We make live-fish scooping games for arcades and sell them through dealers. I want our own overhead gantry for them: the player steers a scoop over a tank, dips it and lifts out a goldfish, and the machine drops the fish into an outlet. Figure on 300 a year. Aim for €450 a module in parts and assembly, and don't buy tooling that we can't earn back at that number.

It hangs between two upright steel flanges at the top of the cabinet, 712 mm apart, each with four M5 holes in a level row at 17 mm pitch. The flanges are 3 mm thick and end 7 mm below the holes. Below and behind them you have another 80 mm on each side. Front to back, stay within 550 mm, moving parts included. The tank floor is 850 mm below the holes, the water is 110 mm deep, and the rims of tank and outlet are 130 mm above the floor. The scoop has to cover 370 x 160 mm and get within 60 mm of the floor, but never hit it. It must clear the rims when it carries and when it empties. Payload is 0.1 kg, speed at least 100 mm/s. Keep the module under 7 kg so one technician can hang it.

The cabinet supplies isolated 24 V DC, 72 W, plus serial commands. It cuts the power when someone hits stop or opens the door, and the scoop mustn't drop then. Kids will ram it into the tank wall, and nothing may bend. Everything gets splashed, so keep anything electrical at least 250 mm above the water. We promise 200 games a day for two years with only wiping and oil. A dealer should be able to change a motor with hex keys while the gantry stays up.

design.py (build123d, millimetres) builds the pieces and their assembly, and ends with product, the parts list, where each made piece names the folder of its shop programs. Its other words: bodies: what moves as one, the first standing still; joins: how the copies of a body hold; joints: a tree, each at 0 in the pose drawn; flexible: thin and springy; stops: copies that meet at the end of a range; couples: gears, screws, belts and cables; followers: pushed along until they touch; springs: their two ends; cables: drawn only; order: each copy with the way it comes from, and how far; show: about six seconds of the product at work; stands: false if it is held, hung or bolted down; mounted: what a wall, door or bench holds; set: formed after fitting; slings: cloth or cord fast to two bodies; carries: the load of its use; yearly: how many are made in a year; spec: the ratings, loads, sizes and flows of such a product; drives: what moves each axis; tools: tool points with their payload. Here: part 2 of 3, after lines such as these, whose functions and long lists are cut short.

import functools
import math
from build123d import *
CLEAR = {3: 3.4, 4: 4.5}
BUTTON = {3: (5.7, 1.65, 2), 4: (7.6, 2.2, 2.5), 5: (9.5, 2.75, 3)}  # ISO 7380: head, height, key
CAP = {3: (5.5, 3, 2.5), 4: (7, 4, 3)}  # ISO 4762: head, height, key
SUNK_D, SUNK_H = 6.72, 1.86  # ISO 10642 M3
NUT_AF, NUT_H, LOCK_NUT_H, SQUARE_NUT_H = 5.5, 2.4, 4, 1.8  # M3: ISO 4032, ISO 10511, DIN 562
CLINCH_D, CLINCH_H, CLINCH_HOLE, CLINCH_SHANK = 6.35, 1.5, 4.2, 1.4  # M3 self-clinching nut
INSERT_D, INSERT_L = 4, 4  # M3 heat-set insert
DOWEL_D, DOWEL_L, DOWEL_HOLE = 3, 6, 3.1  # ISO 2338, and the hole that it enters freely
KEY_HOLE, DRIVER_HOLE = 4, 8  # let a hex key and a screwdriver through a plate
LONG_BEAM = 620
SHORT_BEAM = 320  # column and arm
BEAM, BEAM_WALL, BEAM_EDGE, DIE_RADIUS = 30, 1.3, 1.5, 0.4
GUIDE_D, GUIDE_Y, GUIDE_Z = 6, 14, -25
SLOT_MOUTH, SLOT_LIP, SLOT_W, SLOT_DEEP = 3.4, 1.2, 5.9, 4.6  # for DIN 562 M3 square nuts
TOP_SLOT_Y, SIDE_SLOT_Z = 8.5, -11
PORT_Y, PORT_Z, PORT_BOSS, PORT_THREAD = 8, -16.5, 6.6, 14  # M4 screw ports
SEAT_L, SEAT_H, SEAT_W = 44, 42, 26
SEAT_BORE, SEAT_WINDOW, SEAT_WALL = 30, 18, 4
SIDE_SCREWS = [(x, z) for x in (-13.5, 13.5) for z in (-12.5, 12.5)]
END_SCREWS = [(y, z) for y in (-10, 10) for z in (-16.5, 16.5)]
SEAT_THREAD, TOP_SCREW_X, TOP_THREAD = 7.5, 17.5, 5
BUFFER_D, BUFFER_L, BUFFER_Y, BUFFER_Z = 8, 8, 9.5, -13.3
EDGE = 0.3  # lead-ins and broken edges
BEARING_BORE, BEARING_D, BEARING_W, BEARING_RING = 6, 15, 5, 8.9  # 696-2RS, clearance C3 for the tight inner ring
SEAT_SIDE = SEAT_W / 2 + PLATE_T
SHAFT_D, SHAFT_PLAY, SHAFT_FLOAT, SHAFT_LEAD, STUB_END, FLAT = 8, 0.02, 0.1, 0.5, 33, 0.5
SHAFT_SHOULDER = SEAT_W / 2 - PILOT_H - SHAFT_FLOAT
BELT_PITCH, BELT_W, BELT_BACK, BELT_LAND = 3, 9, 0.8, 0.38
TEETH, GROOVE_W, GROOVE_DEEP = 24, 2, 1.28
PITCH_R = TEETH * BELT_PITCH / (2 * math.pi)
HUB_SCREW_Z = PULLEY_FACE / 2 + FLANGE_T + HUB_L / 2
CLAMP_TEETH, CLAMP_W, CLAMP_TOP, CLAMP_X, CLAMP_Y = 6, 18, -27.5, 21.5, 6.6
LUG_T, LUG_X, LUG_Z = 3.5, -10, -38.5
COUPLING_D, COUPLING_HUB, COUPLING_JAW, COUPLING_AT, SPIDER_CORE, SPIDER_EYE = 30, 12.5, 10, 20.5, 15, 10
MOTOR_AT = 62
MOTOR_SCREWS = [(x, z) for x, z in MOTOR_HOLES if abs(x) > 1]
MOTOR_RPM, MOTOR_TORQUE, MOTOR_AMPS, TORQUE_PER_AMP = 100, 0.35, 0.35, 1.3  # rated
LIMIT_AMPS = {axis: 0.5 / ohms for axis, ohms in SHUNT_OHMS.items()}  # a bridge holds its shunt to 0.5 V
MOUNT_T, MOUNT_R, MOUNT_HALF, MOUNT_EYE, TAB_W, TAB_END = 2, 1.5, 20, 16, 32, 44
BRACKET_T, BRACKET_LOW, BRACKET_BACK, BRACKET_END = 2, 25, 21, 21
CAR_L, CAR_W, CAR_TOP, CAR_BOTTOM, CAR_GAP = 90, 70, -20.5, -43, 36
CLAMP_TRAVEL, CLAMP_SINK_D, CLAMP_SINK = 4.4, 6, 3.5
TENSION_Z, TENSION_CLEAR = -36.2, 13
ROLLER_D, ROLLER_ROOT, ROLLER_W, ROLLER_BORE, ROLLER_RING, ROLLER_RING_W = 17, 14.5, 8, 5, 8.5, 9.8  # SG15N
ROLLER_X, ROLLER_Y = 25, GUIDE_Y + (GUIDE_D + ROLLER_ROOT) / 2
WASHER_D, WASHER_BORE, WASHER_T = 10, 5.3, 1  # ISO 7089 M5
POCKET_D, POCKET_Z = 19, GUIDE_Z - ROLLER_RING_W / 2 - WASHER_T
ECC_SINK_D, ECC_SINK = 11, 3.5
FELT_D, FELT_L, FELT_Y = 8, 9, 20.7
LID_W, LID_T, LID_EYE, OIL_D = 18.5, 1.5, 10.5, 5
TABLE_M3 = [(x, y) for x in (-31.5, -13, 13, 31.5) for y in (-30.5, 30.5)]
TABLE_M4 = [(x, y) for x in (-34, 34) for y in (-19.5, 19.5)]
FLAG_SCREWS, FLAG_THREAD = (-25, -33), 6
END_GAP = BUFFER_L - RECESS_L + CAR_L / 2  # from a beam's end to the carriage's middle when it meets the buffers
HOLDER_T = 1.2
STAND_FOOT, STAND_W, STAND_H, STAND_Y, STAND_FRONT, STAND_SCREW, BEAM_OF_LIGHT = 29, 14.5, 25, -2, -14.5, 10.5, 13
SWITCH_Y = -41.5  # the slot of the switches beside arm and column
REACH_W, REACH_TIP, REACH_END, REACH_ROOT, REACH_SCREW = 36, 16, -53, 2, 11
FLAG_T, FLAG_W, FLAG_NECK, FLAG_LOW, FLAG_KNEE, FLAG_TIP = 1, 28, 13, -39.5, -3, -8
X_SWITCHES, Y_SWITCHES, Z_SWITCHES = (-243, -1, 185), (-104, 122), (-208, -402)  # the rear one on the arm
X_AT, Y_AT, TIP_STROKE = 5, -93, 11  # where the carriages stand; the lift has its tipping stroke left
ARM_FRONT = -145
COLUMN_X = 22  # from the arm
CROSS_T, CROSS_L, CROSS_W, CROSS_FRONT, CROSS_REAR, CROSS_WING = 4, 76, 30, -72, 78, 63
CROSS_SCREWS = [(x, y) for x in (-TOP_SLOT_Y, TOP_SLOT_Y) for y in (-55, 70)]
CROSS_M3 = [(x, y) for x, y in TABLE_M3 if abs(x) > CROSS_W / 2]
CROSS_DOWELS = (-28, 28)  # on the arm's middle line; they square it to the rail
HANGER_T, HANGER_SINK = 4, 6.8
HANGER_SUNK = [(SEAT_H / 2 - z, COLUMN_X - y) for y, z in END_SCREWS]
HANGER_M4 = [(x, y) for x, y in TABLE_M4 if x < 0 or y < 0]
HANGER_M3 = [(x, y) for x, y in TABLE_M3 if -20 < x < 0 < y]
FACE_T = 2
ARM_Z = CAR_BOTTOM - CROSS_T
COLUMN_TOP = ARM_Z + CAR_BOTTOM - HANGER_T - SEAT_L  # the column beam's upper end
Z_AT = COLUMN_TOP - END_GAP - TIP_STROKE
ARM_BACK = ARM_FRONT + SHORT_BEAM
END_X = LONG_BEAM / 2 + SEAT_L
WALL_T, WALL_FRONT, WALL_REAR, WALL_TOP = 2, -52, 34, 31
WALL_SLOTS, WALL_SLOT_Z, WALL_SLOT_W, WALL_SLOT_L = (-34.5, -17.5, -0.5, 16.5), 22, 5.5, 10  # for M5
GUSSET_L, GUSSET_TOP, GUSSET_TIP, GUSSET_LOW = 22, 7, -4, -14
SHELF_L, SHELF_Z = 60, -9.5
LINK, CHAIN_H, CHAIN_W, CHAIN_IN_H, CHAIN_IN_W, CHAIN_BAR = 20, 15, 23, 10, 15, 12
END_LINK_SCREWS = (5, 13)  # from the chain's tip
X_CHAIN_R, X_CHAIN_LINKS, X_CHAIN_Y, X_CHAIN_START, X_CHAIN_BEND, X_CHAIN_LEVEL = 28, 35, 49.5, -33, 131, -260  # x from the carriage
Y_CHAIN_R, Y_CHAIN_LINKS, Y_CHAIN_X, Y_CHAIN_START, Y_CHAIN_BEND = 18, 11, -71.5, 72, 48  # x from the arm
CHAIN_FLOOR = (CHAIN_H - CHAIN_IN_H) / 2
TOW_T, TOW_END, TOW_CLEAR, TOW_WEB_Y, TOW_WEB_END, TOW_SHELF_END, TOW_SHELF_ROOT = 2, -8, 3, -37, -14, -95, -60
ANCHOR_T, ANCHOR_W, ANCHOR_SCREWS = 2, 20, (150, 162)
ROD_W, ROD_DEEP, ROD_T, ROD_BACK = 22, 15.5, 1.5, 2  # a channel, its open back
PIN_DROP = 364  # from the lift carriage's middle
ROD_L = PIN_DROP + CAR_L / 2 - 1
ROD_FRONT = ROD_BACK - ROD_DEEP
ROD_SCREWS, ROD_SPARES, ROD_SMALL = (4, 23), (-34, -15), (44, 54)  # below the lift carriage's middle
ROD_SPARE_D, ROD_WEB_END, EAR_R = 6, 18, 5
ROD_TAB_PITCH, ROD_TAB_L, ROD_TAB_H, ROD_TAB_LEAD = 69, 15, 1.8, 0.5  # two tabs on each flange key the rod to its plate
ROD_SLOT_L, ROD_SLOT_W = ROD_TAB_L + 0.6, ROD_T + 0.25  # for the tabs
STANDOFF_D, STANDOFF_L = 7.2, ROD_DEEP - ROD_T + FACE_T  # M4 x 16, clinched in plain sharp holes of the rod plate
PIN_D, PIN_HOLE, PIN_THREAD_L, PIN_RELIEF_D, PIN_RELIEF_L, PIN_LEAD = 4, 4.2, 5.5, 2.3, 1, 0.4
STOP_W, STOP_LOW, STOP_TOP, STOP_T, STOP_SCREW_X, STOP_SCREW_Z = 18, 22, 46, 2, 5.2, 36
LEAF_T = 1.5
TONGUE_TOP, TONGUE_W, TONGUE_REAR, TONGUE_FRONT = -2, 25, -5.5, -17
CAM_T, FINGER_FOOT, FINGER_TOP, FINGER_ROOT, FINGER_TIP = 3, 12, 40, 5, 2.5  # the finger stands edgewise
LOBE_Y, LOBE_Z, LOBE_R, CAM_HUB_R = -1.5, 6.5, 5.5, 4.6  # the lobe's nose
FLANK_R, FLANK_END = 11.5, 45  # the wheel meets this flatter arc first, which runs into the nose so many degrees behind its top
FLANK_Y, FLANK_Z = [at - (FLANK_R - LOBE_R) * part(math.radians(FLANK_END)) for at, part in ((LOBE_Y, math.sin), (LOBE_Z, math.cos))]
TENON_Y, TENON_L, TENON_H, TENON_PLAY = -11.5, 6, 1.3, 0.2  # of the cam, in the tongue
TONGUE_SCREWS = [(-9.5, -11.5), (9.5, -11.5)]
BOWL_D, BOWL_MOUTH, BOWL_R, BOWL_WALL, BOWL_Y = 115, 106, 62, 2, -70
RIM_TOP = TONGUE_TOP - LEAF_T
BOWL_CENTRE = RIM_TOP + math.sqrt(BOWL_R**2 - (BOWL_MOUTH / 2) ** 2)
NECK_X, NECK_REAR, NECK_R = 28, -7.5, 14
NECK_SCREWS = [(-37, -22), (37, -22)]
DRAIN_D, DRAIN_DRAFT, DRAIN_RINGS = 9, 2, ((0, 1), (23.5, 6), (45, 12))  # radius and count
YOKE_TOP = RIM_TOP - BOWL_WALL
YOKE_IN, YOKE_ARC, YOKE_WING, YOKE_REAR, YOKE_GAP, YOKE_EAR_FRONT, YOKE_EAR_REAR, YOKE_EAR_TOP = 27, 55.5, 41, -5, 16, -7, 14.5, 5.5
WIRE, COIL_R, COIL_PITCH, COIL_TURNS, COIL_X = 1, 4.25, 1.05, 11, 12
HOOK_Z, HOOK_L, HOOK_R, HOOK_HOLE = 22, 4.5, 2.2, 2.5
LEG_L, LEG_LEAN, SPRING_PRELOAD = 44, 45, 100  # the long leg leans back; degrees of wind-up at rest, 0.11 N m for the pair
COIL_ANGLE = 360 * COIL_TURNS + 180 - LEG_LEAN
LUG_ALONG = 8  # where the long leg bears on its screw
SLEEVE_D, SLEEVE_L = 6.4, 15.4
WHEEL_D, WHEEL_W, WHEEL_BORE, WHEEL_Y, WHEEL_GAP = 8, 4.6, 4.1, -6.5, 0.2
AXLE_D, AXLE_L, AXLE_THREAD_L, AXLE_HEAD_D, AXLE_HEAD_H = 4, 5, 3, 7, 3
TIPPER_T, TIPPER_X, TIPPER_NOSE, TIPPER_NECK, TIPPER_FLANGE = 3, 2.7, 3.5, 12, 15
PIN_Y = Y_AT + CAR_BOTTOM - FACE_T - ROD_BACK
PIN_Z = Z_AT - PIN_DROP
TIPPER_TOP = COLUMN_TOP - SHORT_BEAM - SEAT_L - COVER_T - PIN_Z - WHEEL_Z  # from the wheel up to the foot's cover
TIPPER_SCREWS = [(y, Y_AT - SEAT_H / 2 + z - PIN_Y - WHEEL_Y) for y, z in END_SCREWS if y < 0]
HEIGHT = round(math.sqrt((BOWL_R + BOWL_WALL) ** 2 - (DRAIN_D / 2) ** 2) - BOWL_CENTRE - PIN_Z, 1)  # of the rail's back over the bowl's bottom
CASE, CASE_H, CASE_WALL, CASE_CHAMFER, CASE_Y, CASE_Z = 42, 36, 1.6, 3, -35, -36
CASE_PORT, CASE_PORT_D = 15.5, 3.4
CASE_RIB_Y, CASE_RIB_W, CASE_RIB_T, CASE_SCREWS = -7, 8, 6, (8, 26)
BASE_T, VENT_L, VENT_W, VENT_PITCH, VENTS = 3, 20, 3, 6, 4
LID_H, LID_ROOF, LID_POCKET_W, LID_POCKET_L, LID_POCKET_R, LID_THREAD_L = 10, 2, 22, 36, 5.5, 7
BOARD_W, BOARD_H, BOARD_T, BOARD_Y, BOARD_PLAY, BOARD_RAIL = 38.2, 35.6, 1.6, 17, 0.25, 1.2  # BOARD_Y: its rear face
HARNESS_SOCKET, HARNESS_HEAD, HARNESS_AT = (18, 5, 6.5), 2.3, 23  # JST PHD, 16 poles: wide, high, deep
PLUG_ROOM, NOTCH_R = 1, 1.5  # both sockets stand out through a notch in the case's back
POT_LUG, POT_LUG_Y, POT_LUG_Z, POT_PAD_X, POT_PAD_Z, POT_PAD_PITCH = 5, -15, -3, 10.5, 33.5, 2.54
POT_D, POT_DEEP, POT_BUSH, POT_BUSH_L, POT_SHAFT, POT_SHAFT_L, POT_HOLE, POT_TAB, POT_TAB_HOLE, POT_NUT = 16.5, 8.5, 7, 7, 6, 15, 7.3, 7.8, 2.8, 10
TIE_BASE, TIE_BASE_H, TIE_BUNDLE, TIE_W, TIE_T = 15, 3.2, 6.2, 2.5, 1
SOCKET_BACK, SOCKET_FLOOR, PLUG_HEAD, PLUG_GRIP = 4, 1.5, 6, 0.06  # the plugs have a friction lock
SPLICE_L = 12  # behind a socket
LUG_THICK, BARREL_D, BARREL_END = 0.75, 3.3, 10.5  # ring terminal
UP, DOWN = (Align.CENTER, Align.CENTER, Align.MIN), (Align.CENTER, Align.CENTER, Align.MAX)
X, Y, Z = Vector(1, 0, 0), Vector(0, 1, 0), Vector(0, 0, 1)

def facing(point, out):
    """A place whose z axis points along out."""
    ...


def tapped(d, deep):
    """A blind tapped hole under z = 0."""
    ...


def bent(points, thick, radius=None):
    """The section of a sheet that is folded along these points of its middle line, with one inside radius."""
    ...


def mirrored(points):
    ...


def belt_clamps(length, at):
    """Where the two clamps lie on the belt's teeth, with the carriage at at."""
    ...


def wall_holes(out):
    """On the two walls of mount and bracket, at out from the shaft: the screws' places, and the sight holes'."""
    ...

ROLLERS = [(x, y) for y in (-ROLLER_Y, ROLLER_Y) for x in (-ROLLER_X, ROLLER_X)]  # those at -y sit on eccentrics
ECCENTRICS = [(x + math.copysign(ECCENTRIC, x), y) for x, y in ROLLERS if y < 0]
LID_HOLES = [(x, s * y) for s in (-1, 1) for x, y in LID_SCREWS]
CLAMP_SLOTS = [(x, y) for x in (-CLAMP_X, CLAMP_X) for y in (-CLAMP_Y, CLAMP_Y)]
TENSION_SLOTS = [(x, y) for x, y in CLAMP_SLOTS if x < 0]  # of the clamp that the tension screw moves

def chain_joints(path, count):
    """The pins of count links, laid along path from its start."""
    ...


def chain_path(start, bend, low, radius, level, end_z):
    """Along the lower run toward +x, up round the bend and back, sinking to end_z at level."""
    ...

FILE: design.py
X_CHAIN = chain_joints(chain_path(X_CHAIN_START, X_CHAIN_BEND, CAR_BOTTOM + CHAIN_H / 2, X_CHAIN_R, X_CHAIN_LEVEL, SHELF_Z + CHAIN_H / 2), X_CHAIN_LINKS)
Y_CHAIN = chain_joints(chain_path(-Y_CHAIN_START, -Y_CHAIN_BEND, CAR_TOP + LID_T - CHAIN_H / 2, Y_CHAIN_R, -SHORT_BEAM, ANCHOR_T + CHAIN_H / 2), Y_CHAIN_LINKS)


def chain_screws(joints):
    """Along the chain: the two screws of the moving end, and the two of the fixed end."""
    return [[round(tip[0] + d, 1) for d in END_LINK_SCREWS] for tip in (joints[0], joints[-1])]


def make_drag_chain(joints):
    """Each end link has one floor, below."""
    links = [Location(((a[0] + b[0]) / 2, (a[1] + b[1]) / 2), math.degrees(math.atan2(b[1] - a[1], b[0] - a[0]))) for a, b in zip(joints, joints[1:])]
    bar = CHAIN_FLOOR
    with BuildSketch() as cheeks:
        with Locations(*links):
            Rectangle(LINK - 2, CHAIN_H)
        with Locations(*joints[1:-1]):
            Circle(CHAIN_H / 2 - 0.6)
    with BuildSketch() as bars:
        with Locations(*links[1:-1]):
            with GridLocations(0, CHAIN_H - bar, 1, 2):
                Rectangle(CHAIN_BAR, bar)
        with Locations(links[0] * Pos(0, (bar - CHAIN_H) / 2), links[-1] * Pos(0, (CHAIN_H - bar) / 2)):
            Rectangle(LINK - 2, bar)
    with BuildPart() as chain:
        for side in (-1, 1):
            extrude(Plane.XZ.offset(side * CHAIN_W / 2) * cheeks.sketch, amount=(CHAIN_W - CHAIN_IN_W) / 2, dir=side * Y, clean=False)
        extrude(Plane.XZ.offset(CHAIN_IN_W / 2) * bars.sketch, amount=CHAIN_IN_W, dir=Y, clean=False)
        with Locations(*[(x, 0, tip[1]) for xs, tip in zip(chain_screws(joints), (joints[0], joints[-1])) for x in xs]):
            Cylinder(CLEAR[3] / 2, CHAIN_H + 1, mode=Mode.SUBTRACT)
    return chain.part


TOW_SCREWS = [(x + Y_AT, Y_CHAIN_X) for x in chain_screws(Y_CHAIN)[0]]  # in the arm carriage's frame
TOW_ROOT = [(x, y) for x, y in LID_HOLES if x < 0 and y < 0]
ANCHOR_CHAIN = [(x, Y_CHAIN_X) for x in chain_screws(Y_CHAIN)[1]]  # in the arm's frame, x from the rail
ANCHOR_ROOT = [(-y, -TOP_SLOT_Y) for y in ANCHOR_SCREWS]


def make_tow_arm():
    """A Z section: its flange lies on the roller lid at z = 0, and its shelf carries the chain's lower run."""
    t, inner, tip, far = TOW_T, -SEAT_SIDE, TOW_SCREWS[0][0] - END_LINK_SCREWS[0], Y_CHAIN_X - CHAIN_W / 2
    web, knee, heel = TOW_WEB_Y - t / 2, TOW_WEB_Y + t, TOW_WEB_Y - 2 * t
    with BuildPart() as arm:
        extrude(Plane.YZ.offset(tip) * bent([(inner - TOW_CLEAR, t / 2), (web, t / 2), (web, -CHAIN_H - t / 2), (heel - 3 * t, -CHAIN_H - t / 2)], t), amount=TOW_WEB_END - tip, dir=X)
        with BuildSketch() as flange:
            Polygon((TOW_END, knee), (TOW_END, inner), (-ROLLER_X, inner), (-CAR_L / 2, inner - TOW_CLEAR), (-CAR_L / 2, knee), align=None)
            fillet(flange.vertices().group_by(Axis.X)[-1], 2)
        extrude(amount=t)
        with BuildSketch(Plane.XY.offset(-CHAIN_H)) as shelf:
            Polygon((tip, heel), (tip, far), (TOW_SHELF_END, far), (TOW_SHELF_ROOT, heel - 3 * t), (TOW_SHELF_ROOT, heel), align=None)
            fillet(shelf.vertices().group_by(Axis.Y)[0], 2)
        extrude(amount=-t)
        with BuildSketch():  # round the roller's screw
            with Locations((-ROLLER_X, inner)):
                SlotCenterToCenter(2 * (ROLLER_Y + inner), LID_EYE - 0.5, rotation=90)
        extrude(amount=t, mode=Mode.SUBTRACT)
        with Locations(*TOW_ROOT, *TOW_SCREWS):
            Hole(CLEAR[3] / 2)
    return arm.part


def make_chain_anchor():
    rear, front = ANCHOR_ROOT[1][0] - 6, ANCHOR_ROOT[0][0] + 6
    tip, side = ANCHOR_CHAIN[0][0] - END_LINK_SCREWS[0], Y_CHAIN_X + CHAIN_W / 2
    with BuildPart() as anchor:
        with BuildSketch() as outline:
            Polygon((front, -2), (rear, -2), (rear, -BEAM), (tip, side), (tip, side - CHAIN_W), (tip + ANCHOR_W, side - CHAIN_W), (tip + ANCHOR_W, side), (front, -BEAM), align=None)
            fillet(outline.vertices(), 2)
            with Locations(*ANCHOR_ROOT):
                Circle(CLEAR[3] / 2, mode=Mode.SUBTRACT)
            with Locations(*ANCHOR_CHAIN):
                Circle(CLINCH_HOLE / 2, mode=Mode.SUBTRACT)
        extrude(amount=ANCHOR_T)
    return anchor.part


# ================================================================ plates between the slides, cabinet brackets
CROSS_CHAIN = [(x, X_CHAIN_Y) for x in chain_screws(X_CHAIN)[0]]
SHELF_CHAIN = [(x + X_AT + END_X, X_CHAIN_Y) for x in chain_screws(X_CHAIN)[1]]


def tool_holes(slots, eccentrics=()):
    """In a plate on a carriage: the belt's tension and the rollers' play are set through them."""
    with BuildSketch() as holes:
        with Locations(*slots):
            SlotCenterToCenter(CLAMP_TRAVEL, KEY_HOLE)
        for point in eccentrics:
            with Locations(point):
                Circle(DRIVER_HOLE / 2)
    return holes.sketch


def make_cross_plate():
    half, tongue, side = CROSS_L / 2, CROSS_W / 2, CAR_W / 2
    with BuildPart() as plate:
        with BuildSketch() as outline:
            Polygon((-tongue, CROSS_FRONT), (tongue, CROSS_FRONT), (tongue, -side), (half, -side), (half, side), (tongue, side), (tongue, CROSS_REAR), (-tongue, CROSS_REAR), (-tongue, CROSS_WING), (-half, CROSS_WING), (-half, -side), (-tongue, -side), align=None)
            fillet(outline.vertices(), 2)
            add(tool_holes(CLAMP_SLOTS, ECCENTRICS), mode=Mode.SUBTRACT)
            with Locations(*CROSS_SCREWS, *CROSS_M3, *CROSS_CHAIN):
                Circle(CLEAR[3] / 2, mode=Mode.SUBTRACT)
            with Locations(*[(0, y) for y in CROSS_DOWELS]):
                Circle(DOWEL_D / 2, mode=Mode.SUBTRACT)
        extrude(amount=CROSS_T)
    return plate.part


def make_hanger_plate():
    with BuildPart() as plate:
        with BuildSketch():
            with Locations((0, -CAR_W / 2)):
                RectangleRounded(CAR_L, CAR_W / 2 + COLUMN_X + SEAT_SIDE, 2, align=(Align.CENTER, Align.MIN))
            with Locations(*HANGER_M4):
                Circle(CLEAR[4] / 2, mode=Mode.SUBTRACT)
            with Locations(*HANGER_M3):
                Circle(CLEAR[3] / 2, mode=Mode.SUBTRACT)
            add(tool_holes(TENSION_SLOTS, ECCENTRICS), mode=Mode.SUBTRACT)
        extrude(amount=-HANGER_T)
        with Locations(*HANGER_SUNK):
            CounterSinkHole(CLEAR[3] / 2, HANGER_SINK / 2, counter_sink_angle=90)
    return plate.part


def make_rod_plate():
    with BuildPart() as plate:
        with BuildSketch():
            RectangleRounded(CAR_L, CAR_W, 1)
            for d, holes in ((CLEAR[3], TABLE_M3), (CLEAR[4], TABLE_M4), (STANDOFF_D, [(x, 0) for x in ROD_SCREWS])):
                with Locations(*holes):
                    Circle(d / 2, mode=Mode.SUBTRACT)
            with GridLocations(ROD_TAB_PITCH, ROD_W - ROD_T, 2, 2):
                Rectangle(ROD_SLOT_L, ROD_SLOT_W, mode=Mode.SUBTRACT)
            add(tool_holes(TENSION_SLOTS), mode=Mode.SUBTRACT)
        extrude(amount=FACE_T)
    return plate.part


def cabinet_plate(rear, extra):
    """A bracket's outline across y and z, with its rear edge through these points."""
    with BuildSketch() as outline:
        Polygon((WALL_REAR - 2 * WALL_T, WALL_TOP), (WALL_FRONT, WALL_TOP), (WALL_FRONT, -SEAT_H), *rear, align=None)
        fillet([v for v in outline.vertices() if v.Y == WALL_TOP or v.Y == -SEAT_H], 2)
        with Locations(*[(y, WALL_SLOT_Z) for y in WALL_SLOTS]):
            SlotOverall(WALL_SLOT_L, WALL_SLOT_W, rotation=90, mode=Mode.SUBTRACT)
        with Locations(*[(y, z - SEAT_H / 2) for y, z in END_SCREWS], *extra):
            Circle(CLEAR[3] / 2, mode=Mode.SUBTRACT)
    return outline.sketch


CASE_HOLES = [(CASE_Y + CASE_RIB_Y, CASE_Z + z) for z in CASE_SCREWS]


def make_right_bracket():
    t, edge = WALL_T, WALL_REAR - 2 * WALL_T
    with BuildPart() as bracket:
        extrude(Plane.YZ * cabinet_plate([(edge, -SEAT_H)], CASE_HOLES), amount=t, dir=X)
        extrude(Plane.XY.offset(GUSSET_LOW) * bent([(t / 2, edge), (t / 2, WALL_REAR + t / 2), (-GUSSET_L, WALL_REAR + t / 2)], t), amount=GUSSET_TOP - GUSSET_LOW, dir=Z)
        with BuildSketch(Plane.XZ):
            Polygon((-2 * t, GUSSET_TOP), (-GUSSET_L, GUSSET_TOP), (-GUSSET_L, GUSSET_TIP), align=None)
        extrude(amount=-2 * WALL_REAR, mode=Mode.SUBTRACT)
    return bracket.part


def make_left_bracket():
    """Its shelf holds the drag chain's fixed end."""
    t, edge = WALL_T, WALL_REAR - 2 * WALL_T
    near, far, low = X_CHAIN_Y - CHAIN_W / 2, X_CHAIN_Y + CHAIN_W / 2, SHELF_Z - 3 * t
    with BuildPart() as bracket:
        extrude(Plane.YZ * cabinet_plate([(edge, -SEAT_H), (far, low - 4 * t), (far, low), (edge, low)], []), amount=t, dir=-X)
        extrude(Plane.XZ.offset(-near) * bent([(-t / 2, low), (-t / 2, SHELF_Z - t / 2), (SHELF_L, SHELF_Z - t / 2)], t), amount=CHAIN_W, dir=Y)
        fillet(bracket.edges().filter_by(Axis.Z).group_by(Axis.X)[-1], 2)
        with Locations(*[(x, y, SHELF_Z) for x, y in SHELF_CHAIN]):
            Hole(CLINCH_HOLE / 2, t)
    return bracket.part


# ================================================================ rod, hinge and bowl
def rod_blank():
    t, side, flat = ROD_T, (ROD_W - ROD_T) / 2, ROD_FRONT + 2 * ROD_T
    with BuildPart() as rod:
        extrude(Plane.XY.offset(ROD_WEB_END) * bent(mirrored([(side, ROD_BACK), (side, ROD_FRONT + t / 2)]), t), amount=ROD_L - ROD_WEB_END, dir=Z)
        with BuildSketch(Plane.YZ.offset(side - t / 2), Plane.YZ.offset(-side - t / 2)):  # the ears
            Polygon((ROD_BACK, ROD_WEB_END), (flat + t, ROD_WEB_END), (-EAR_R, 0), (EAR_R, 0), (ROD_BACK, 2 * EAR_R), align=None)
            Circle(EAR_R)
        extrude(amount=t, dir=X)
        with BuildSketch(Plane.YZ.offset(side - t / 2), Plane.YZ.offset(-side - t / 2)) as tabs:
            with Locations((ROD_BACK, PIN_DROP)), GridLocations(0, ROD_TAB_PITCH, 1, 2):
                Rectangle(ROD_TAB_H, ROD_TAB_L, align=(Align.MIN, Align.CENTER))
            chamfer(tabs.vertices().group_by(Axis.X)[-1], ROD_TAB_LEAD)
        extrude(amount=t, dir=X)
        with BuildSketch(Plane.YZ):
            Circle(PIN_HOLE / 2)
            with Locations((-COIL_R, HOOK_Z)):
                Circle(HOOK_HOLE / 2)
        extrude(amount=ROD_W, both=True, mode=Mode.SUBTRACT)
        with BuildSketch(Plane.XZ.offset(-ROD_FRONT)):
            for d, drops in ((CLEAR[4], ROD_SCREWS + ROD_SMALL), (ROD_SPARE_D, ROD_SPARES)):
                with Locations(*[(0, PIN_DROP - drop) for drop in drops]):
                    Circle(d / 2)
            with Locations((-STOP_SCREW_X, STOP_SCREW_Z), (STOP_SCREW_X, STOP_SCREW_Z)):
                Circle(1.5)  # M3, three pitches: the finger presses the plate on, and the wheel needs the room behind
        extrude(amount=-t, mode=Mode.SUBTRACT)
    return rod.part


def make_lift_rod():
    """Its outline is broken on both sides, which also leads the tabs in."""
    with BuildPart() as rod:
        add(rod_blank())
        skins = [face.outer_wire().edges() for face in rod.faces() if face.area > ROD_L * ROD_T]
        chamfer([edge for skin in skins for edge in skin if sum(edge in other for other in skins) == 1], EDGE)
    return rod.part


def make_standoff():
    # its flat head is pressed flush into the sheet, which flows into the undercut; both are left out
    with BuildPart() as standoff:
        Cylinder(STANDOFF_D / 2, STANDOFF_L, align=DOWN)
        chamfer(standoff.faces().sort_by(Axis.Z)[0].edges(), EDGE)
        Hole(2)  # M4
    return standoff.part


def make_stop_plate():
    with BuildPart() as plate:
        with BuildSketch():
            with Locations((0, STOP_LOW)):
                RectangleRounded(STOP_W, STOP_TOP - STOP_LOW, 1, align=(Align.CENTER, Align.MIN))
            with Locations((-STOP_SCREW_X, STOP_SCREW_Z), (STOP_SCREW_X, STOP_SCREW_Z)):
                Circle(CLEAR[3] / 2, mode=Mode.SUBTRACT)
        extrude(amount=STOP_T)
    return plate.part


PIN_SHOULDER = YOKE_IN + LEAF_T + 0.5  # the nuts seat here, and leave the yoke free


def make_hinge_pin():
    with BuildPart() as pin:
        Cylinder(1.5, 2 * (PIN_SHOULDER + PIN_THREAD_L))  # M3
        chamfer(pin.edges().filter_by(GeomType.CIRCLE), PIN_LEAD)
        with Locations(*[(0, 0, s * (PIN_SHOULDER + PIN_RELIEF_L / 2)) for s in (-1, 1)]):
            Cylinder(PIN_D, PIN_RELIEF_L, mode=Mode.SUBTRACT)
            Cylinder(PIN_RELIEF_D / 2, PIN_RELIEF_L)
        Cylinder(PIN_D / 2, 2 * PIN_SHOULDER)
    return pin.part


def make_spring_sleeve():
    with BuildPart() as sleeve:
        Cylinder(SLEEVE_D / 2, SLEEVE_L, align=UP)
        chamfer(sleeve.edges().filter_by(GeomType.CIRCLE), EDGE)
        Hole(PIN_HOLE / 2)
    return sleeve.part


LEAN = math.radians(LEG_LEAN)
LEG_WAY = Vector(0, math.sin(LEAN), math.cos(LEAN))
LEG_OUT = Vector(0, math.cos(LEAN), -math.sin(LEAN))  # from the pin to where the long leg leaves the coil
COIL_END = COIL_X + COIL_PITCH * COIL_ANGLE / 360
LUG = LEG_OUT * (COIL_R + WIRE / 2 + 1.5) + LEG_WAY * LUG_ALONG


def spring_wire():
    """From the hook in the rod down to the coil, and out along the long leg."""
    coil = Plane(origin=(COIL_X, 0, 0), x_dir=-Y, z_dir=X) * Helix(COIL_PITCH, COIL_END - COIL_X, COIL_R).edge()
    knee = coil @ 0 + Z * HOOK_Z
    with BuildLine() as wire:
        Line(knee - X * HOOK_L, knee - X * HOOK_R)
        TangentArc(knee - X * HOOK_R, knee - Z * HOOK_R, tangent=X)
        Line(knee - Z * HOOK_R, coil @ 0)
        add(coil)
        Line(coil @ 1, coil @ 1 + LEG_WAY * LEG_L)
    return wire.wire()


def make_right_spring():
    path = spring_wire()
    with BuildPart() as spring:
        with BuildSketch(Plane(origin=path @ 0, z_dir=path % 0)):
            Circle(WIRE / 2)
        sweep(path=path, is_frenet=True)
    return spring.part


def make_left_spring():
    return mirror(make_right_spring(), Plane.YZ)


def make_tongue():
    with BuildPart() as tongue:
        with BuildSketch(Plane.XY.offset(TONGUE_TOP)):
            with Locations((0, TONGUE_REAR)):
                RectangleRounded(TONGUE_W, TONGUE_REAR - TONGUE_FRONT, 1.5, align=(Align.CENTER, Align.MAX))
            with Locations((0, TENON_Y)):
                Rectangle(CAM_T + TENON_PLAY, TENON_L + TENON_PLAY, mode=Mode.SUBTRACT)
            with Locations(*TONGUE_SCREWS):
                Circle(CLEAR[3] / 2, mode=Mode.SUBTRACT)
        extrude(amount=-LEAF_T)
    return tongue.part


def make_tipping_cam():
    """It rides on the hinge pin and stands on the tongue. The wheel rolls over its lobe; its finger rests on the stop plate."""
    rear = ROD_FRONT - STOP_T
    with BuildPart() as cam:
        with BuildSketch(Plane.YZ) as outline:
            Polygon((0, TONGUE_TOP), (LOBE_Y, FINGER_FOOT), (rear, FINGER_FOOT), (rear, FINGER_TOP), (rear - FINGER_TIP, FINGER_TOP), (rear - FINGER_ROOT, FINGER_FOOT), (TONGUE_FRONT, TONGUE_TOP), align=None)
            fillet(outline.vertices().group_by(Axis.Y)[-1], 1)
            fillet(outline.vertices().sort_by_distance((rear, FINGER_FOOT))[0], 2)
            Circle(CAM_HUB_R)
            with BuildLine():  # the lobe: flank and nose keep the wheel's leverage nearly even
                flank = CenterArc((FLANK_Y, FLANK_Z), FLANK_R, 90 - FLANK_END, 90)
                nose = CenterArc((LOBE_Y, LOBE_Z), LOBE_R, -90, 180 - FLANK_END)
                Line(flank @ 1, nose @ 0)
            make_face()
            with Locations((TENON_Y, TONGUE_TOP)):
                Rectangle(TENON_L, TENON_H, align=(Align.CENTER, Align.MAX))
            Circle(PIN_HOLE / 2, mode=Mode.SUBTRACT)
        extrude(amount=CAM_T / 2, both=True)
    return cam.part


def make_yoke():
    t, ear, mid = LEAF_T, YOKE_IN + LEAF_T / 2, YOKE_TOP - LEAF_T / 2
    root, notch, front = YOKE_IN - 2 * t, YOKE_EAR_FRONT - t, NECK_SCREWS[0][1] - 6
    with BuildPart() as yoke:
        with BuildSketch(Plane.XY.offset(YOKE_TOP)):
            Polygon(*mirrored([(YOKE_GAP, YOKE_REAR), (YOKE_GAP, YOKE_EAR_REAR), (root, YOKE_EAR_REAR), (root, notch), (NECK_X + 3, notch), (YOKE_WING, NECK_SCREWS[0][1] + 2), (YOKE_WING, front)]), align=None)
            with Locations((0, BOWL_Y)):
                Circle(YOKE_ARC, mode=Mode.SUBTRACT)
            with Locations(*TONGUE_SCREWS, *NECK_SCREWS):
                Circle(CLEAR[3] / 2, mode=Mode.SUBTRACT)
        extrude(amount=-t)
        for s in (-1, 1):
            extrude(Plane.XZ.offset(-YOKE_EAR_FRONT) * bent([(s * YOKE_GAP, mid), (s * ear, mid), (s * ear, YOKE_EAR_TOP)], t), amount=YOKE_EAR_REAR - YOKE_EAR_FRONT, dir=Y)
        fillet(yoke.edges().filter_by(Axis.X).group_by(Axis.Z)[-1], 3)
        with BuildSketch(Plane.YZ):
            Circle(PIN_HOLE / 2)
            with Locations((LUG.Y, LUG.Z)):
                Circle(1.5)  # M3
        extrude(amount=YOKE_WING, both=True, mode=Mode.SUBTRACT)
    return yoke.part


def scoop_outline():
    with BuildSketch() as outline:
        corner, big = Vector(NECK_X, NECK_REAR - NECK_R), Vector(0, BOWL_Y)
        reach = corner - big
        turn = math.atan2(reach.Y, reach.X) - math.acos((BOWL_D / 2 - NECK_R) / reach.length)
        out = Vector(math.cos(turn), math.sin(turn))
        Polygon(*mirrored([tuple(p)[:2] for p in (big + out * BOWL_D / 2, corner + out * NECK_R, Vector(NECK_X, NECK_REAR))]), align=None)
        with Locations(big):
            Circle(BOWL_D / 2)
        with Locations(corner, (-corner.X, corner.Y)):
            Circle(NECK_R)
    return outline.sketch


def drain_pins():
    """The drain holes: round on the bowl, and drafted along z."""
    pins = []
    for radius, count in DRAIN_RINGS:
        rise = math.sqrt(BOWL_R**2 - radius**2)
        with BuildPart() as pin:
            for dz in (-DRAIN_D, DRAIN_D):
                grow = dz * math.tan(math.radians(DRAIN_DRAFT))
                with BuildSketch(Plane.XY.offset(BOWL_CENTRE - rise + dz)):
                    Ellipse(DRAIN_D / 2 + grow, DRAIN_D / 2 * rise / BOWL_R + grow)
            loft()
        pins += [Pos(0, BOWL_Y) * Rot(0, 0, 360 * k / count) * Pos(0, radius) * pin.part for k in range(count)]
    return pins


def bowl_section():
    """Half the bowl, out to where its rim is flat: across, and up."""
    rim = BOWL_D / 2 - BOWL_WALL / 2
    with BuildSketch() as section:
        with Locations((0, BOWL_CENTRE)):
            Circle(BOWL_R + BOWL_WALL)
        with Locations((0, RIM_TOP)):
            Rectangle(rim, BOWL_WALL, align=(Align.MIN, Align.MAX))
            Rectangle(rim, BOWL_R, align=(Align.MIN, Align.MAX), mode=Mode.INTERSECT)
        with Locations((0, BOWL_CENTRE)):
            Circle(BOWL_R, mode=Mode.SUBTRACT)
        fillet([v for v in section.vertices() if 0 < v.X < rim - 0.1 and v.Y > YOKE_TOP + 0.1], BOWL_WALL)
        fillet([v for v in section.vertices() if 0 < v.X < rim - 0.1 and abs(v.Y - YOKE_TOP) < 0.01], BOWL_WALL / 2)
    return section.sketch


def scoop_blank():
    with BuildPart() as blank:
        extrude(Plane.XY.offset(YOKE_TOP) * scoop_outline(), amount=BOWL_WALL, dir=Z)
        fillet(blank.faces().sort_by(Axis.Z)[-1].edges(), BOWL_WALL / 2 - 0.2)
        with Locations((0, BOWL_Y, YOKE_TOP)):
            Hole(BOWL_D / 2 - BOWL_WALL)
        revolve(Plane.XZ.offset(-BOWL_Y) * bowl_section(), Axis((0, BOWL_Y, 0), Z))
    return blank.part


def make_scoop():
    with BuildPart() as scoop:
        add(scoop_blank())
        add(drain_pins(), mode=Mode.SUBTRACT)
        with Locations(*TONGUE_SCREWS, *NECK_SCREWS):
            Hole(CLEAR[3] / 2)
    return scoop.part


def make_tipping_arm():
    """About the wheel's middle. Its flange lies under the column's foot."""
    t, knee = TIPPER_T, TIPPER_TOP - 3 * TIPPER_T
    front, rear = min(y for _, y in TIPPER_SCREWS) - 4.5, max(y for _, y in TIPPER_SCREWS) + 4.5
    with BuildPart() as arm:
        extrude(Plane.XZ.offset(-front) * bent([(-TIPPER_FLANGE, TIPPER_TOP - t / 2), (TIPPER_X + t / 2, TIPPER_TOP - t / 2), (TIPPER_X + t / 2, knee - 3 * t)], t), amount=rear - front, dir=Y)
        with BuildSketch(Plane.YZ.offset(TIPPER_X)):
            Polygon((-TIPPER_NOSE, 0), (TIPPER_NOSE, 0), (TIPPER_NOSE, TIPPER_NECK), (rear, knee - 3 * t), (front, knee - 3 * t), (-TIPPER_NOSE, knee - 3 * t - TIPPER_NECK), align=None)
            Circle(TIPPER_NOSE)
            Circle(1.5, mode=Mode.SUBTRACT)  # M3
        extrude(amount=t, dir=X)
        with Locations(*[(x, y, TIPPER_TOP) for x, y in TIPPER_SCREWS]):
            Hole(CLEAR[3] / 2, t)
    return arm.part


def make_tipping_wheel():
    with BuildPart() as wheel:
        Cylinder(WHEEL_D / 2, WHEEL_W)
        chamfer(wheel.edges().filter_by(GeomType.CIRCLE), EDGE)
        Hole(WHEEL_BORE / 2)
    return wheel.part


def make_wheel_axle():
    with BuildPart() as axle:
        Cylinder(AXLE_D / 2, AXLE_L, align=UP)
        Cylinder(1.5, AXLE_THREAD_L, align=DOWN)
        with Locations((0, 0, AXLE_L)):
            Cylinder(AXLE_HEAD_D / 2, AXLE_HEAD_H, align=UP)
        extrude(key(2, AXLE_L + AXLE_HEAD_H), amount=-1.5, mode=Mode.SUBTRACT)
    return axle.part


# ================================================================ driver unit
CASE_PORTS = [(-CASE_PORT, 0), (CASE_PORT, 0)]


def case_outline():
    with BuildSketch() as outline:
        Rectangle(CASE, CASE)
        chamfer(outline.vertices(), CASE_CHAMFER)
    return outline.sketch


def make_driver_case():
    """The board slides down its rails, with both sockets in the notch."""
    inside, slot, boss = CASE - 2 * CASE_WALL, BOARD_T + 2 * BOARD_PLAY, CASE_PORT_D + 2 * CASE_WALL
    with BuildPart() as case:
        extrude(Plane.XY.offset(-BASE_T) * case_outline(), amount=BASE_T + CASE_H, dir=Z)
        with BuildSketch() as room:
            Rectangle(inside, inside)
            chamfer(room.vertices().group_by(Axis.Y)[0], CASE_CHAMFER - CASE_WALL / 2)
            with GridLocations(CASE, 0, 2, 1):  # screw ports
                RectangleRounded(CASE - 2 * CASE_PORT + boss, boss, 3, mode=Mode.SUBTRACT)
            with Locations((-CASE / 2, CASE_RIB_Y - CASE_RIB_W / 2)):  # rib for the inserts
                Rectangle(CASE_RIB_T, CASE_RIB_W / 2 - CASE_RIB_Y, align=(Align.MIN, Align.MIN), mode=Mode.SUBTRACT)
            with Locations((0, BOARD_Y)), GridLocations(inside, 0, 2, 1):  # rails for the board
                Rectangle(2 * BOARD_RAIL, 2 * (slot + BOARD_RAIL), mode=Mode.SUBTRACT)
            with Locations((0, BOARD_Y - BOARD_T / 2)):
                Rectangle(inside, slot)
        extrude(amount=CASE_H, mode=Mode.SUBTRACT)
        with BuildSketch(Plane.YZ):  # lead-in of the rails
            with Locations((BOARD_Y - BOARD_T / 2, CASE_H)):
                Trapezoid(slot + 2 * EDGE, 1, math.degrees(math.atan2(1, EDGE)), rotation=180, align=(Align.CENTER, Align.MIN))
        extrude(amount=inside / 2, both=True, mode=Mode.SUBTRACT)
        with BuildSketch(Plane.XZ.offset(-CASE / 2)):
            with Locations((0, HARNESS_AT - HARNESS_SOCKET[1] / 2 - PLUG_ROOM)):
                RectangleRounded(HARNESS_SOCKET[0] + 2 * PLUG_ROOM, CASE_H, NOTCH_R, align=(Align.CENTER, Align.MIN))
        extrude(amount=CASE_WALL, mode=Mode.SUBTRACT)
        with BuildSketch():
            with GridLocations(VENT_PITCH, 0, VENTS, 1):
                SlotOverall(VENT_L, VENT_W, rotation=90)
        extrude(amount=-BASE_T, mode=Mode.SUBTRACT)
        with Locations(*CASE_PORTS):
            Hole(CASE_PORT_D / 2)
        with Locations(*[facing((-CASE / 2, CASE_RIB_Y, z), -X) for z in CASE_SCREWS]):
            Cylinder(INSERT_D / 2, CASE_RIB_T, align=DOWN, mode=Mode.SUBTRACT)
    return case.part


def make_driver_cap():
    with BuildPart() as cap:
        extrude(case_outline(), amount=LID_H, dir=Z)
        chamfer(cap.faces().sort_by(Axis.Z)[-1].edges(), EDGE)
        with BuildSketch():
            RectangleRounded(LID_POCKET_W, LID_POCKET_L, LID_POCKET_R)
        extrude(amount=LID_H - LID_ROOF, mode=Mode.SUBTRACT)
        Hole(POT_HOLE / 2)
        with Locations((POT_TAB, 0)):
            Hole(POT_TAB_HOLE / 2)  # for the potentiometer's tab
        with Locations(*[facing((x, y, 0), -Z) for x, y in CASE_PORTS]):
            add(tapped(3, LID_THREAD_L), mode=Mode.SUBTRACT)
    return cap.part


def make_driver_board():
    """x across the case, y up from its lower end, the chips on +z."""
    with BuildPart() as board:
        with Locations((0, CASE_H / 2)):
            Box(BOARD_W, BOARD_H, BOARD_T, align=UP)
    return board.part


def make_potentiometer():
    with BuildPart() as pot:
        Cylinder(POT_D / 2, POT_DEEP, align=DOWN)
        with Locations((0, -POT_D / 2, POT_LUG_Z)):
            Box(14, 8, 1.4)  # the track's board
            with GridLocations(POT_LUG, 0, 3, 1):
                Box(2.2, 8, 0.5, align=(Align.CENTER, Align.MAX, Align.CENTER))  # lugs
        Cylinder(POT_BUSH / 2, POT_BUSH_L, align=UP)
        Cylinder(POT_SHAFT / 2, POT_SHAFT_L, align=UP)
        chamfer(pot.faces().sort_by(Axis.Z)[-1].edges(), 0.5)
        with Locations((POT_TAB, 0, 0.5)):
            Box(0.9, 2.4, 2)
    return pot.part


def make_potentiometer_nut():
    with BuildPart() as nut:
        with BuildSketch():
            RegularPolygon(POT_NUT / 2, 6, major_radius=False, rotation=30)
            Circle(POT_BUSH / 2, mode=Mode.SUBTRACT)
        extrude(amount=2)
    return nut.part


# ================================================================ harness fittings and stock fasteners
def make_socket(size, back=0):
    """It opens toward +z. One that hangs in a line has room for its crimps behind."""
    wide, high, deep = size
    with BuildPart() as socket:
        with Locations((0, 0, deep)):
            Box(wide, high, deep + back, align=DOWN)
            Box(wide - 1, high - 1, deep - SOCKET_FLOOR, align=DOWN, mode=Mode.SUBTRACT)
        with Locations((0, high / 2, deep)):
            Box(3, 2, deep / 2, align=DOWN, mode=Mode.SUBTRACT)  # keyway
    return socket.part


def make_plug(size, head=PLUG_HEAD):
    wide, high, deep = size
    with BuildPart() as plug:
        with Locations((0, 0, deep)):
            Box(wide, high, head, align=UP)
            chamfer(plug.faces().sort_by(Axis.Z)[-1].edges(), 0.5)
            Box(wide - 1 + PLUG_GRIP, high - 1 + PLUG_GRIP, deep - SOCKET_FLOOR, align=DOWN)
        with Locations((0, high / 2 - 0.5, deep)):
            Box(2.8, 1, deep / 2, align=DOWN)  # key
    return plug.part


def make_splice(size):
    # crimped splices in adhesive heat-shrink behind a socket, drawn as one lump
    with BuildPart() as splice:
        with BuildSketch(Plane.XY.offset(-SOCKET_BACK)):
            RectangleRounded(size[0], size[1], 2)
        extrude(amount=-SPLICE_L)
    return splice.part

def make_tie_base():
    with BuildPart() as base:
        with BuildSketch():
            RectangleRounded(TIE_BASE, TIE_BASE, 1.5)
        extrude(amount=1)
        Box(TIE_BASE / 2, TIE_BASE / 4, TIE_BASE_H, align=UP)
        with Locations((0, 0, 1)):
            Box(TIE_W + 0.5, TIE_BASE, TIE_T + 0.4, align=UP, mode=Mode.SUBTRACT)
    return base.part


def make_cable_tie():
    """Drawn closed through its base, round a bundle along x."""
    low, high = 1.4, TIE_BASE_H + TIE_BUNDLE + TIE_T
    with BuildPart() as tie:
        with BuildSketch(Plane.YZ):
            with Locations((0, (low + high) / 2)):
                RectangleRounded(TIE_BUNDLE + 2 * TIE_T, high - low, 1.5 * TIE_T)
                RectangleRounded(TIE_BUNDLE, high - low - 2 * TIE_T, 0.5 * TIE_T, mode=Mode.SUBTRACT)
        extrude(amount=TIE_W / 2, both=True)
        with Locations((0, 0, high - TIE_T / 2)):
            Box(4.5, 4.5, 3, align=UP)  # head
    return tie.part


def make_ring_terminal():
    with BuildPart() as terminal:
        with BuildSketch():
            Circle(2.85)
            Rectangle(6, 2.8, align=(Align.MIN, Align.CENTER))
            Circle(1.6, mode=Mode.SUBTRACT)
        extrude(amount=LUG_THICK)
        with Locations(facing((BARREL_END, 0, BARREL_D / 2 + 0.1), X)):
            Cylinder(BARREL_D / 2, 6, align=DOWN)  # crimp barrel
    return terminal.part


def key(across, top):
    with BuildSketch(Plane.XY.offset(top)) as socket:
        RegularPolygon(across / 2, 6, major_radius=False)
    return socket.sketch


def make_button_screw(d, length):
    head, high, across = BUTTON[d]
    with BuildPart() as screw:
        with BuildSketch(Plane.XZ):
            with BuildLine():
                Polyline((0.2 * head, high), (0, high), (0, -length), (0.38 * d, -length), (d / 2, 0.12 * d - length), (d / 2, 0), (head / 2, 0), (head / 2, 0.15 * high))
                RadiusArc((head / 2, 0.15 * high), (0.2 * head, high), -0.6 * head)
            make_face()
        revolve(axis=Axis.Z)
        extrude(key(across, high), amount=-0.6 * high, mode=Mode.SUBTRACT)
    return screw.part


def make_cap_screw(d, length):
    head, high, across = CAP[d]
    with BuildPart() as screw:
        Cylinder(head / 2, high, align=UP)
        Cylinder(d / 2, length, align=DOWN)
        chamfer([screw.faces().sort_by(Axis.Z)[k].edge() for k in (0, -1)], 0.1 * d)
        extrude(key(across, high), amount=-0.55 * high, mode=Mode.SUBTRACT)
    return screw.part


def make_sunk_screw(length):
    with BuildPart() as screw:
        Cone(1.5, SUNK_D / 2, SUNK_H, align=DOWN)
        Cylinder(1.5, length, align=DOWN)
        extrude(key(2, 0), amount=-1.3, mode=Mode.SUBTRACT)
    return screw.part


def make_set_screw(d, length):
    with BuildPart() as screw:
        Cylinder(d / 2, length, align=DOWN)
        chamfer(screw.faces().sort_by(Axis.Z)[0].edges(), 0.12 * d)
        extrude(key(d / 2, 0), amount=-0.39 * length, mode=Mode.SUBTRACT)
    return screw.part


def make_nut(high):
    with BuildPart() as nut:
        with BuildSketch():
            RegularPolygon(NUT_AF / 2, 6, major_radius=False)
        extrude(amount=NUT_H)
        Cylinder(NUT_AF / 2 - 0.2, high, align=UP)
        Hole(1.5)
    return nut.part


def make_clinch_nut():
    """Its body stands on the sheet at z = 0."""
    with BuildPart() as nut:
        Cylinder(CLINCH_D / 2, CLINCH_H, align=UP)
        Cylinder(CLINCH_HOLE / 2, CLINCH_SHANK, align=DOWN)
        Hole(1.5)
    return nut.part


def make_insert():
    with BuildPart() as insert:
        Cylinder(INSERT_D / 2, INSERT_L, align=DOWN)
        Hole(1.5)
    return insert.part


def make_dowel():
    with BuildPart() as dowel:
        Cylinder(DOWEL_D / 2, DOWEL_L, align=UP)
        chamfer(dowel.edges().filter_by(GeomType.CIRCLE), EDGE)
    return dowel.part


def make_square_nut():
    with BuildPart() as nut:
        Box(NUT_AF, NUT_AF, SQUARE_NUT_H, align=DOWN)
        Hole(1.5)
    return nut.part


# ================================================================ where each copy stands, what it moves with, and in which order it goes in
# Set screws, roller screws, plain nuts, the wheel's axle and the screws of the rod and its plate go in with medium threadlocker.
places, bodies, joins, joints, stops, couples, drives = {}, {"frame": []}, [], [], [], [], []
TOP = Pos(0, 0, HEIGHT)
RAIL = TOP * Pos(-LONG_BEAM / 2, 0, 0)
ARM = TOP * Pos(X_AT, ARM_BACK, ARM_Z) * Rot(0, 0, -90)
COLUMN = TOP * Plane(origin=(X_AT + COLUMN_X, Y_AT, COLUMN_TOP), x_dir=-Z, z_dir=Y).location
HINGE = TOP * Pos(X_AT + COLUMN_X, PIN_Y, PIN_Z)
DRIVER = TOP * Pos(END_X + WALL_T + CASE / 2, CASE_Y, CASE_Z)
RAIL_AT, ARM_AT, COLUMN_AT = X_AT + LONG_BEAM / 2, ARM_BACK - Y_AT, COLUMN_TOP - Z_AT  # each carriage along its own beam
RAIL_CAR, ARM_CAR, COLUMN_CAR, ARM_ROOT = RAIL * Pos(RAIL_AT, 0, 0), ARM * Pos(ARM_AT, 0, 0), COLUMN * Pos(COLUMN_AT, 0, 0), ARM * Pos(ARM_BACK, 0, 0)


def spot(frame, point=(0, 0, 0)):
    return [round(v, 3) for v in (frame * Pos(*point)).position]


def way(frame, direction):
    return [round(v, 4) + 0 for v in (frame * Pos(*direction)).position - frame.position]


def put(piece, place, body):
    places.setdefault(piece, []).append(place)
    name = f"{piece}-{len(places[piece])}"
    bodies.setdefault(body, []).append(name)
    return name


def step(names, frame=None, out=None, travel=20):
    return {"put": names} if frame is None else {"put": names, "from": way(frame, out), "travel": travel}


def screws(piece, frame, points, out, body, travel=25):
    """Screws whose heads bear at these points and look along out, and their step."""
    return step([put(piece, frame * facing(p, out), body) for p in points], frame, out, travel)


def group(name, steps, frame, out, travel):
    return [{"group": name, "steps": steps}, step([f"@{name}"], frame, out, travel)]


def clinched(sheet, frame, rows, body):
    """The steps of a piece of sheet with its nuts. Each row: the points where they stand, and the way out of the sheet."""
    presses = [screws("Clinch nut", frame, points, out, body, 6) for points, out in rows]
    joins.extend([nut, sheet, "crimp"] for press in presses for nut in press["put"])  # the sheet flows into the nut's undercut
    return [step([sheet]), *presses]


def hinge(name, on, frame, point, axis):
    joints.append({"name": name, "type": "hinge", "on": on, "moves": name, "at": spot(frame, point), "axis": way(frame, axis)})


def carriage_steps(axis, frame, length, at, body, rail, towing):
    """The carriage with its rollers and belt clamps; also its own name and those of the two clamps."""
    here = frame * Pos(at, 0, 0)
    carriage = put("Carriage", here, body)
    steps = [step([carriage]), step([put("Eccentric nut", here * Pos(x, y, CAR_BOTTOM + ECC_SINK) * Rot(0, 0, 180 * (x < 0)), body) for x, y in ECCENTRICS], here, -Z)]
    steps.append(step([put("Roller washer", here * Pos(x, y, POCKET_Z), body) for x, y in ROLLERS], here, Z))
    for k, (x, y) in enumerate(ROLLERS, 1):
        name = f"{axis} roller {k}"
        roller = put("Roller", here * Pos(x, y, GUIDE_Z), name)
        steps.append(step([roller, put("Roller ring", here * Pos(x, y, POCKET_Z + WASHER_T), body)], here, Z))
        hinge(name, body, here, (x, y, GUIDE_Z), Z)
        couples.append({"follows": name, "drive": axis, "between": [roller, rail[y > 0]], "friction": True})
    steps.append(screws("Screw M5x20", here, [(x, y, GUIDE_Z + ROLLER_RING_W / 2) for x, y in ROLLERS], Z, body, 35))
    steps.append(step([put("Oil felt", here * Pos(0, y, CAR_TOP - FELT_L), body) for y in (-FELT_Y, FELT_Y)], here, Z))
    steps.append(step([put("Roller lid", here * Pos(0, 0, CAR_TOP) * Rot(0, 0, turn), body) for turn in (0, 180)], here, Z))
    steps.append(screws("Screw M3x6", here, [(x, y, CAR_TOP + LID_T) for x, y in LID_HOLES if not (towing and (x, y) in TOW_ROOT)], Z, body))
    near, far = belt_clamps(length, at)
    clamps = [put("Belt clamp", frame * Pos(near, 0, 0) * Rot(0, 0, 180), body), put("Belt clamp", frame * Pos(far, 0, 0), body)]
    steps.append(step(clamps, here, Z))
    steps.append(screws("Cap screw M3x12", frame, [(x, y, CAR_BOTTOM + CLAMP_SINK) for x in (near, far) for y in (-CLAMP_Y, CLAMP_Y)], -Z, body))
    steps.append(screws("Set screw M3x10", frame, [(near - LUG_X - 10, 0, TENSION_Z)], -X, body, 40))
    return steps, carriage, clamps


def seat_steps(name, seat, body, flip=False, phase=0, driven=False, stud=0):
    """A pulley seat on the beam's end: its steps, one of its buffers, its pulley, and the frame whose z is the shaft."""
    side = seat * Rot(180 * flip, 0, 0) * Rot(90, 0, 0)
    turned = side * Rot(0, 0, phase)
    housing = put("Seat housing", seat, body)
    bases = [seat * facing((SEAT_L / 2, y, BUFFER_Z), X) for y in (-BUFFER_Y, BUFFER_Y)]
    studs = [put("Stop stud", base, body) for base in bases if stud]
    buffers = [put("Buffer", base * Pos(0, 0, stud), body) for base in bases]
    joins.extend([s, housing, "glue"] for s in studs)  # retaining compound round the stem
    joins.extend([b, root, "press"] for b, root in zip(buffers, studs or [housing, housing]))
    pushed = [step(names, seat, X) for names in (studs, buffers) if names]
    steps = group(f"{name} housing", [step([housing]), *pushed, screws("Screw M3x4", seat, [(TOP_SCREW_X, 0, SEAT_H / 2)], Z, body)], seat, -X, 30 + stud)
    steps.append(screws("Cap screw M4x16", seat, [(SEAT_L / 2 - SEAT_WALL, y, PORT_Z + SEAT_H / 2) for y in (-PORT_Y, PORT_Y)], -X, body, 70))
    axle, pulley = put("Drive shaft" if driven else "Idler shaft", turned, name), put("Pulley", turned, name)
    grubs = [screws("Set screw M3x4", turned, [tuple(out * (radius + 4) + Z * HUB_SCREW_Z)], out, name, 15) for out, radius in ((-X, SHAFT_D / 2 - FLAT), (Y, (SHAFT_D - SHAFT_PLAY) / 2))]
    spindle, halves = [step([axle]), step([pulley], side, Z, 50), *grubs], (side * Rot(180, 0, 0), side)
    for half in halves:  # each bearing is pressed to its shoulder by the inner ring
        bearing = half * Pos(0, 0, SHAFT_SHOULDER)
        outer, inner = put("Bearing outer ring", bearing, body), put("Bearing inner ring", bearing, name)
        joins.append([inner, axle, "press"])
        spindle.append(step([outer, inner], half, Z, 30))
    steps += group(f"{name} shaft", spindle, side, Z, 50)
    for k, half in enumerate(halves):
        steps.append(step([put("Drive plate" if driven and k else "Bearing plate", half * Pos(0, 0, SEAT_W / 2), body)], half, Z, 35))
        if not (driven and k):
            steps.append(screws("Screw M3x10", half, [(x, y, SEAT_SIDE) for x, y in SIDE_SCREWS], Z, body))
    hinge(name, body, side, (0, 0, 0), Z)
    return steps, buffers[0], pulley, side


def motor_steps(axis, side, body):
    name, middle = f"{axis} drive", COUPLING_AT + COUPLING_HUB + COUPLING_JAW / 2
    inner, outer = [[tuple(p.position) for p in wall_holes(out)[0]] for out in (MOUNT_HALF - MOUNT_T, MOUNT_HALF + BRACKET_T)]
    steps = group(f"{axis} mount", clinched(put("Motor mount", side, body), side, [(inner[:2], -X), (inner[2:], -Y)], body), side, Z, 30)
    steps.append(screws("Screw M3x12", side, [(x, y, SEAT_SIDE + MOUNT_T) for x, y in SIDE_SCREWS], Z, body, 40))
    centre = side * Pos(0, 0, middle)
    steps.append(step([put("Coupling hub", centre, name), put("Coupling spider", centre, name), put("Coupling hub", centre * Rot(180, 0, 0), name)], side, Z, 40))
    face = side * Pos(0, 0, MOTOR_AT) * Rot(0, 180, 0)
    motor, rotor = put("Gear motor", face, body), put("Motor shaft", face, name)
    unit = [step([put("Motor bracket", side, body)]), step([motor, rotor], side, Z, 30), screws("Screw M3x5", side, [(x, y, MOTOR_AT - BRACKET_T) for x, y in MOTOR_SCREWS], -Z, body)]
    steps += group(f"{axis} motor", unit, side, Z, 50)
    steps += [screws("Screw M3x6", side, points, out, body) for points, out in ((outer[:2], X), (outer[2:], Y))]
    steps.append(screws("Set screw M4x10", side, [(FLAT - BEARING_BORE / 2 - 10, 0, middle + s * (COUPLING_JAW + COUPLING_HUB) / 2) for s in (-1, 1)], -X, name, 30))
    force, peak = 1000 / PITCH_R, MOTOR_TORQUE + TORQUE_PER_AMP * (LIMIT_AMPS[axis] - MOTOR_AMPS)
    drives.append({"joint": axis, "by": [motor, rotor], "rated": int(MOTOR_TORQUE * force), "peak": int(peak * force), "speed": MOTOR_RPM * TEETH * BELT_PITCH / 60, "brake": False})
    return steps, face


def slide(axis, frame, length, at, body, moving, riders, flip=False, stud=0):
    """One belt slide, complete but for its end covers. riders: the steps of what is screwed to its slots, from the drive end on."""
    size = "Long" if length == LONG_BEAM else "Short"
    rail = put(f"{size} beam", frame, body)
    guides = [put(f"{size} guide rod", frame * facing((length / 2, y, GUIDE_Z), X), body) for y in (-GUIDE_Y, GUIDE_Y)]
    joins.extend([g, rail, "crimp"] for g in guides)  # the groove's lips are rolled down on the rod
    steps = [step([rail]), step(guides, frame, X, length + 10), *riders]
    ends = [END_GAP + stud - at, length - END_GAP - at]
    joints.append({"name": axis, "type": "slide", "on": body, "moves": moving, "at": spot(frame, (at, 0, GUIDE_Z)), "axis": way(frame, X), "range": ends})
    rolling, carriage, clamps = carriage_steps(axis, frame, length, at, moving, guides, flip)
    steps += group(f"{axis} carriage", rolling, frame, X, length - at + CAR_L)
    drive_seat, idler_seat = frame * Pos(-SEAT_L / 2, 0, -SEAT_H / 2), frame * Pos(length + SEAT_L / 2, 0, -SEAT_H / 2) * Rot(0, 0, 180)
    first, near, pulley, side = seat_steps(f"{axis} drive", drive_seat, body, flip, driven=True, stud=stud)
    second, far, idler, _ = seat_steps(f"{axis} idler", idler_seat, body, phase=-math.degrees((length + SEAT_L) % BELT_PITCH / PITCH_R))
    belt = put(f"{axis.upper()} belt", frame, body)
    motor, face = motor_steps(axis, side, body)
    steps += [*first, *second, {"put": [belt], "in_place": "threaded"}, *motor]  # the clamps stay loose until the belt is in and tight
    stops.extend({"joint": axis, "at": end, "between": [carriage, buffer]} for end, buffer in zip(ends, (near, far)))
    for wheel, name, clamp, sense in zip((pulley, idler), ("drive", "idler"), clamps, (-1 if flip else 1, -1)):
        couples.append({"follows": f"{axis} {name}", "drive": axis, "ratio": sense * 360 / (TEETH * BELT_PITCH), "between": [wheel, clamp], "belt": belt})
    return steps, drive_seat, idler_seat, face


def cover(seat, body):
    end = seat * Plane(origin=(-SEAT_L / 2, 0, 0), x_dir=-Y, z_dir=-X).location
    return step([put("Seat cover", end, body)], seat, -X)


def end_screws(piece, seat, thick, body, points=END_SCREWS):
    return screws(piece, seat, [(-SEAT_L / 2 - thick, y, z) for y, z in points], -X, body)


def rider(name, steps, screw, frame, points, out, thick, body, travel):
    """A holder that is slid along the beam with its square nuts hanging on its screws, and then tightened. points: the screws, on the beam's face."""
    steps = [*steps, screws(screw, frame, [Vector(p) + out * thick for p in points], out, body, 15)]
    steps.append(step([put("Square nut", frame * Plane(origin=Vector(p) - out * SLOT_LIP, x_dir=X, z_dir=out).location, body) for p in points], frame, -out, 10))
    return group(name, steps, frame, X, travel)


def switch_steps(holder, frame, seat, body, points, out, travel):
    """A switch snapped into its holder, which rides on the beam; also the switch's place."""
    names = [put(holder, frame, body), put("Optical switch", frame * seat, body), put("Switch plug", frame * seat, body)]
    joins.append([names[1], names[0], "snap"])
    return rider(names[0].lower(), [step(names[:1]), step(names[1:], frame * seat, Z)], "Screw M3x5", frame, points, out, HOLDER_T, body, travel + BEAM), frame * seat


def flag_steps(piece, frame, body):
    return [step([put(piece, frame, body)], frame, -Y if piece == "Rail flag" else -Z, 30), screws("Screw M3x6", frame, [(0, -CAR_W / 2 - FLAG_T, z) for z in FLAG_SCREWS], -Y, body)]


# The rail
upright = Plane(origin=(0, STAND_Y, BEAM_OF_LIGHT), x_dir=Z, z_dir=-Y).location
stands, rail_switches = zip(*[switch_steps("Rail switch stand", TOP * Pos(x, 0, 0), upright, "frame", [(s * STAND_SCREW, -TOP_SLOT_Y, 0) for s in (-1, 1)], Z, LONG_BEAM / 2 - x) for x in X_SWITCHES])
order, x_drive, x_idler, X_MOTOR = slide("x", RAIL, LONG_BEAM, RAIL_AT, "frame", "arm", sum(stands, []))
LEFT_END = TOP * Pos(-END_X, 0, 0)
shelf = clinched(put("Left bracket", LEFT_END, "frame"), LEFT_END, [([(x, y, SHELF_Z - WALL_T) for x, y in SHELF_CHAIN], -Z)], "frame")
order += [*group("left bracket", shelf, TOP, -X, 70), step([put("Right bracket", TOP * Pos(END_X, 0, 0), "frame")], TOP, X, 70)]
order += [end_screws("Screw M3x8", seat, WALL_T, "frame") for seat in (x_drive, x_idler)]
order += flag_steps("Rail flag", RAIL_CAR, "arm")

# The arm; its motor stands at the rear, on the right, and its rear switch turns its plug away from the chain
reaches, arm_switches = zip(*[switch_steps("Arm switch plate", ARM_ROOT * Pos(-y, 0, 0), Plane(origin=(0, SWITCH_Y, 0), x_dir=out, z_dir=-Z).location, "arm",
                                           [(s * REACH_SCREW, -TOP_SLOT_Y, 0) for s in (-1, 1)], Z, y - ARM_FRONT) for y, out in zip(Y_SWITCHES, (-Y, Y))])
anchor = clinched(put("Chain anchor", ARM_ROOT, "arm"), ARM_ROOT, [([(x, y, 0) for x, y in ANCHOR_CHAIN], -Z)], "arm")
anchor = rider("anchor", anchor, "Screw M3x6", ARM_ROOT, [(x, y, 0) for x, y in ANCHOR_ROOT], Z, ANCHOR_T, "arm", SHORT_BEAM + CAR_L)
cross_plate, dowels = put("Cross plate", RAIL_CAR * Pos(0, 0, ARM_Z), "arm"), [put("Dowel", RAIL_CAR * Pos(0, y, CAR_BOTTOM - DOWEL_L), "arm") for y in CROSS_DOWELS]
joins.extend([dowel, cross_plate, "press"] for dowel in dowels)
cross = [*rider("cross plate", [step([cross_plate])], "Screw M3x8", ARM_ROOT, [(-y, x, 0) for x, y in CROSS_SCREWS], Z, CROSS_T, "arm", SHORT_BEAM), step(dowels, TOP, Z)]
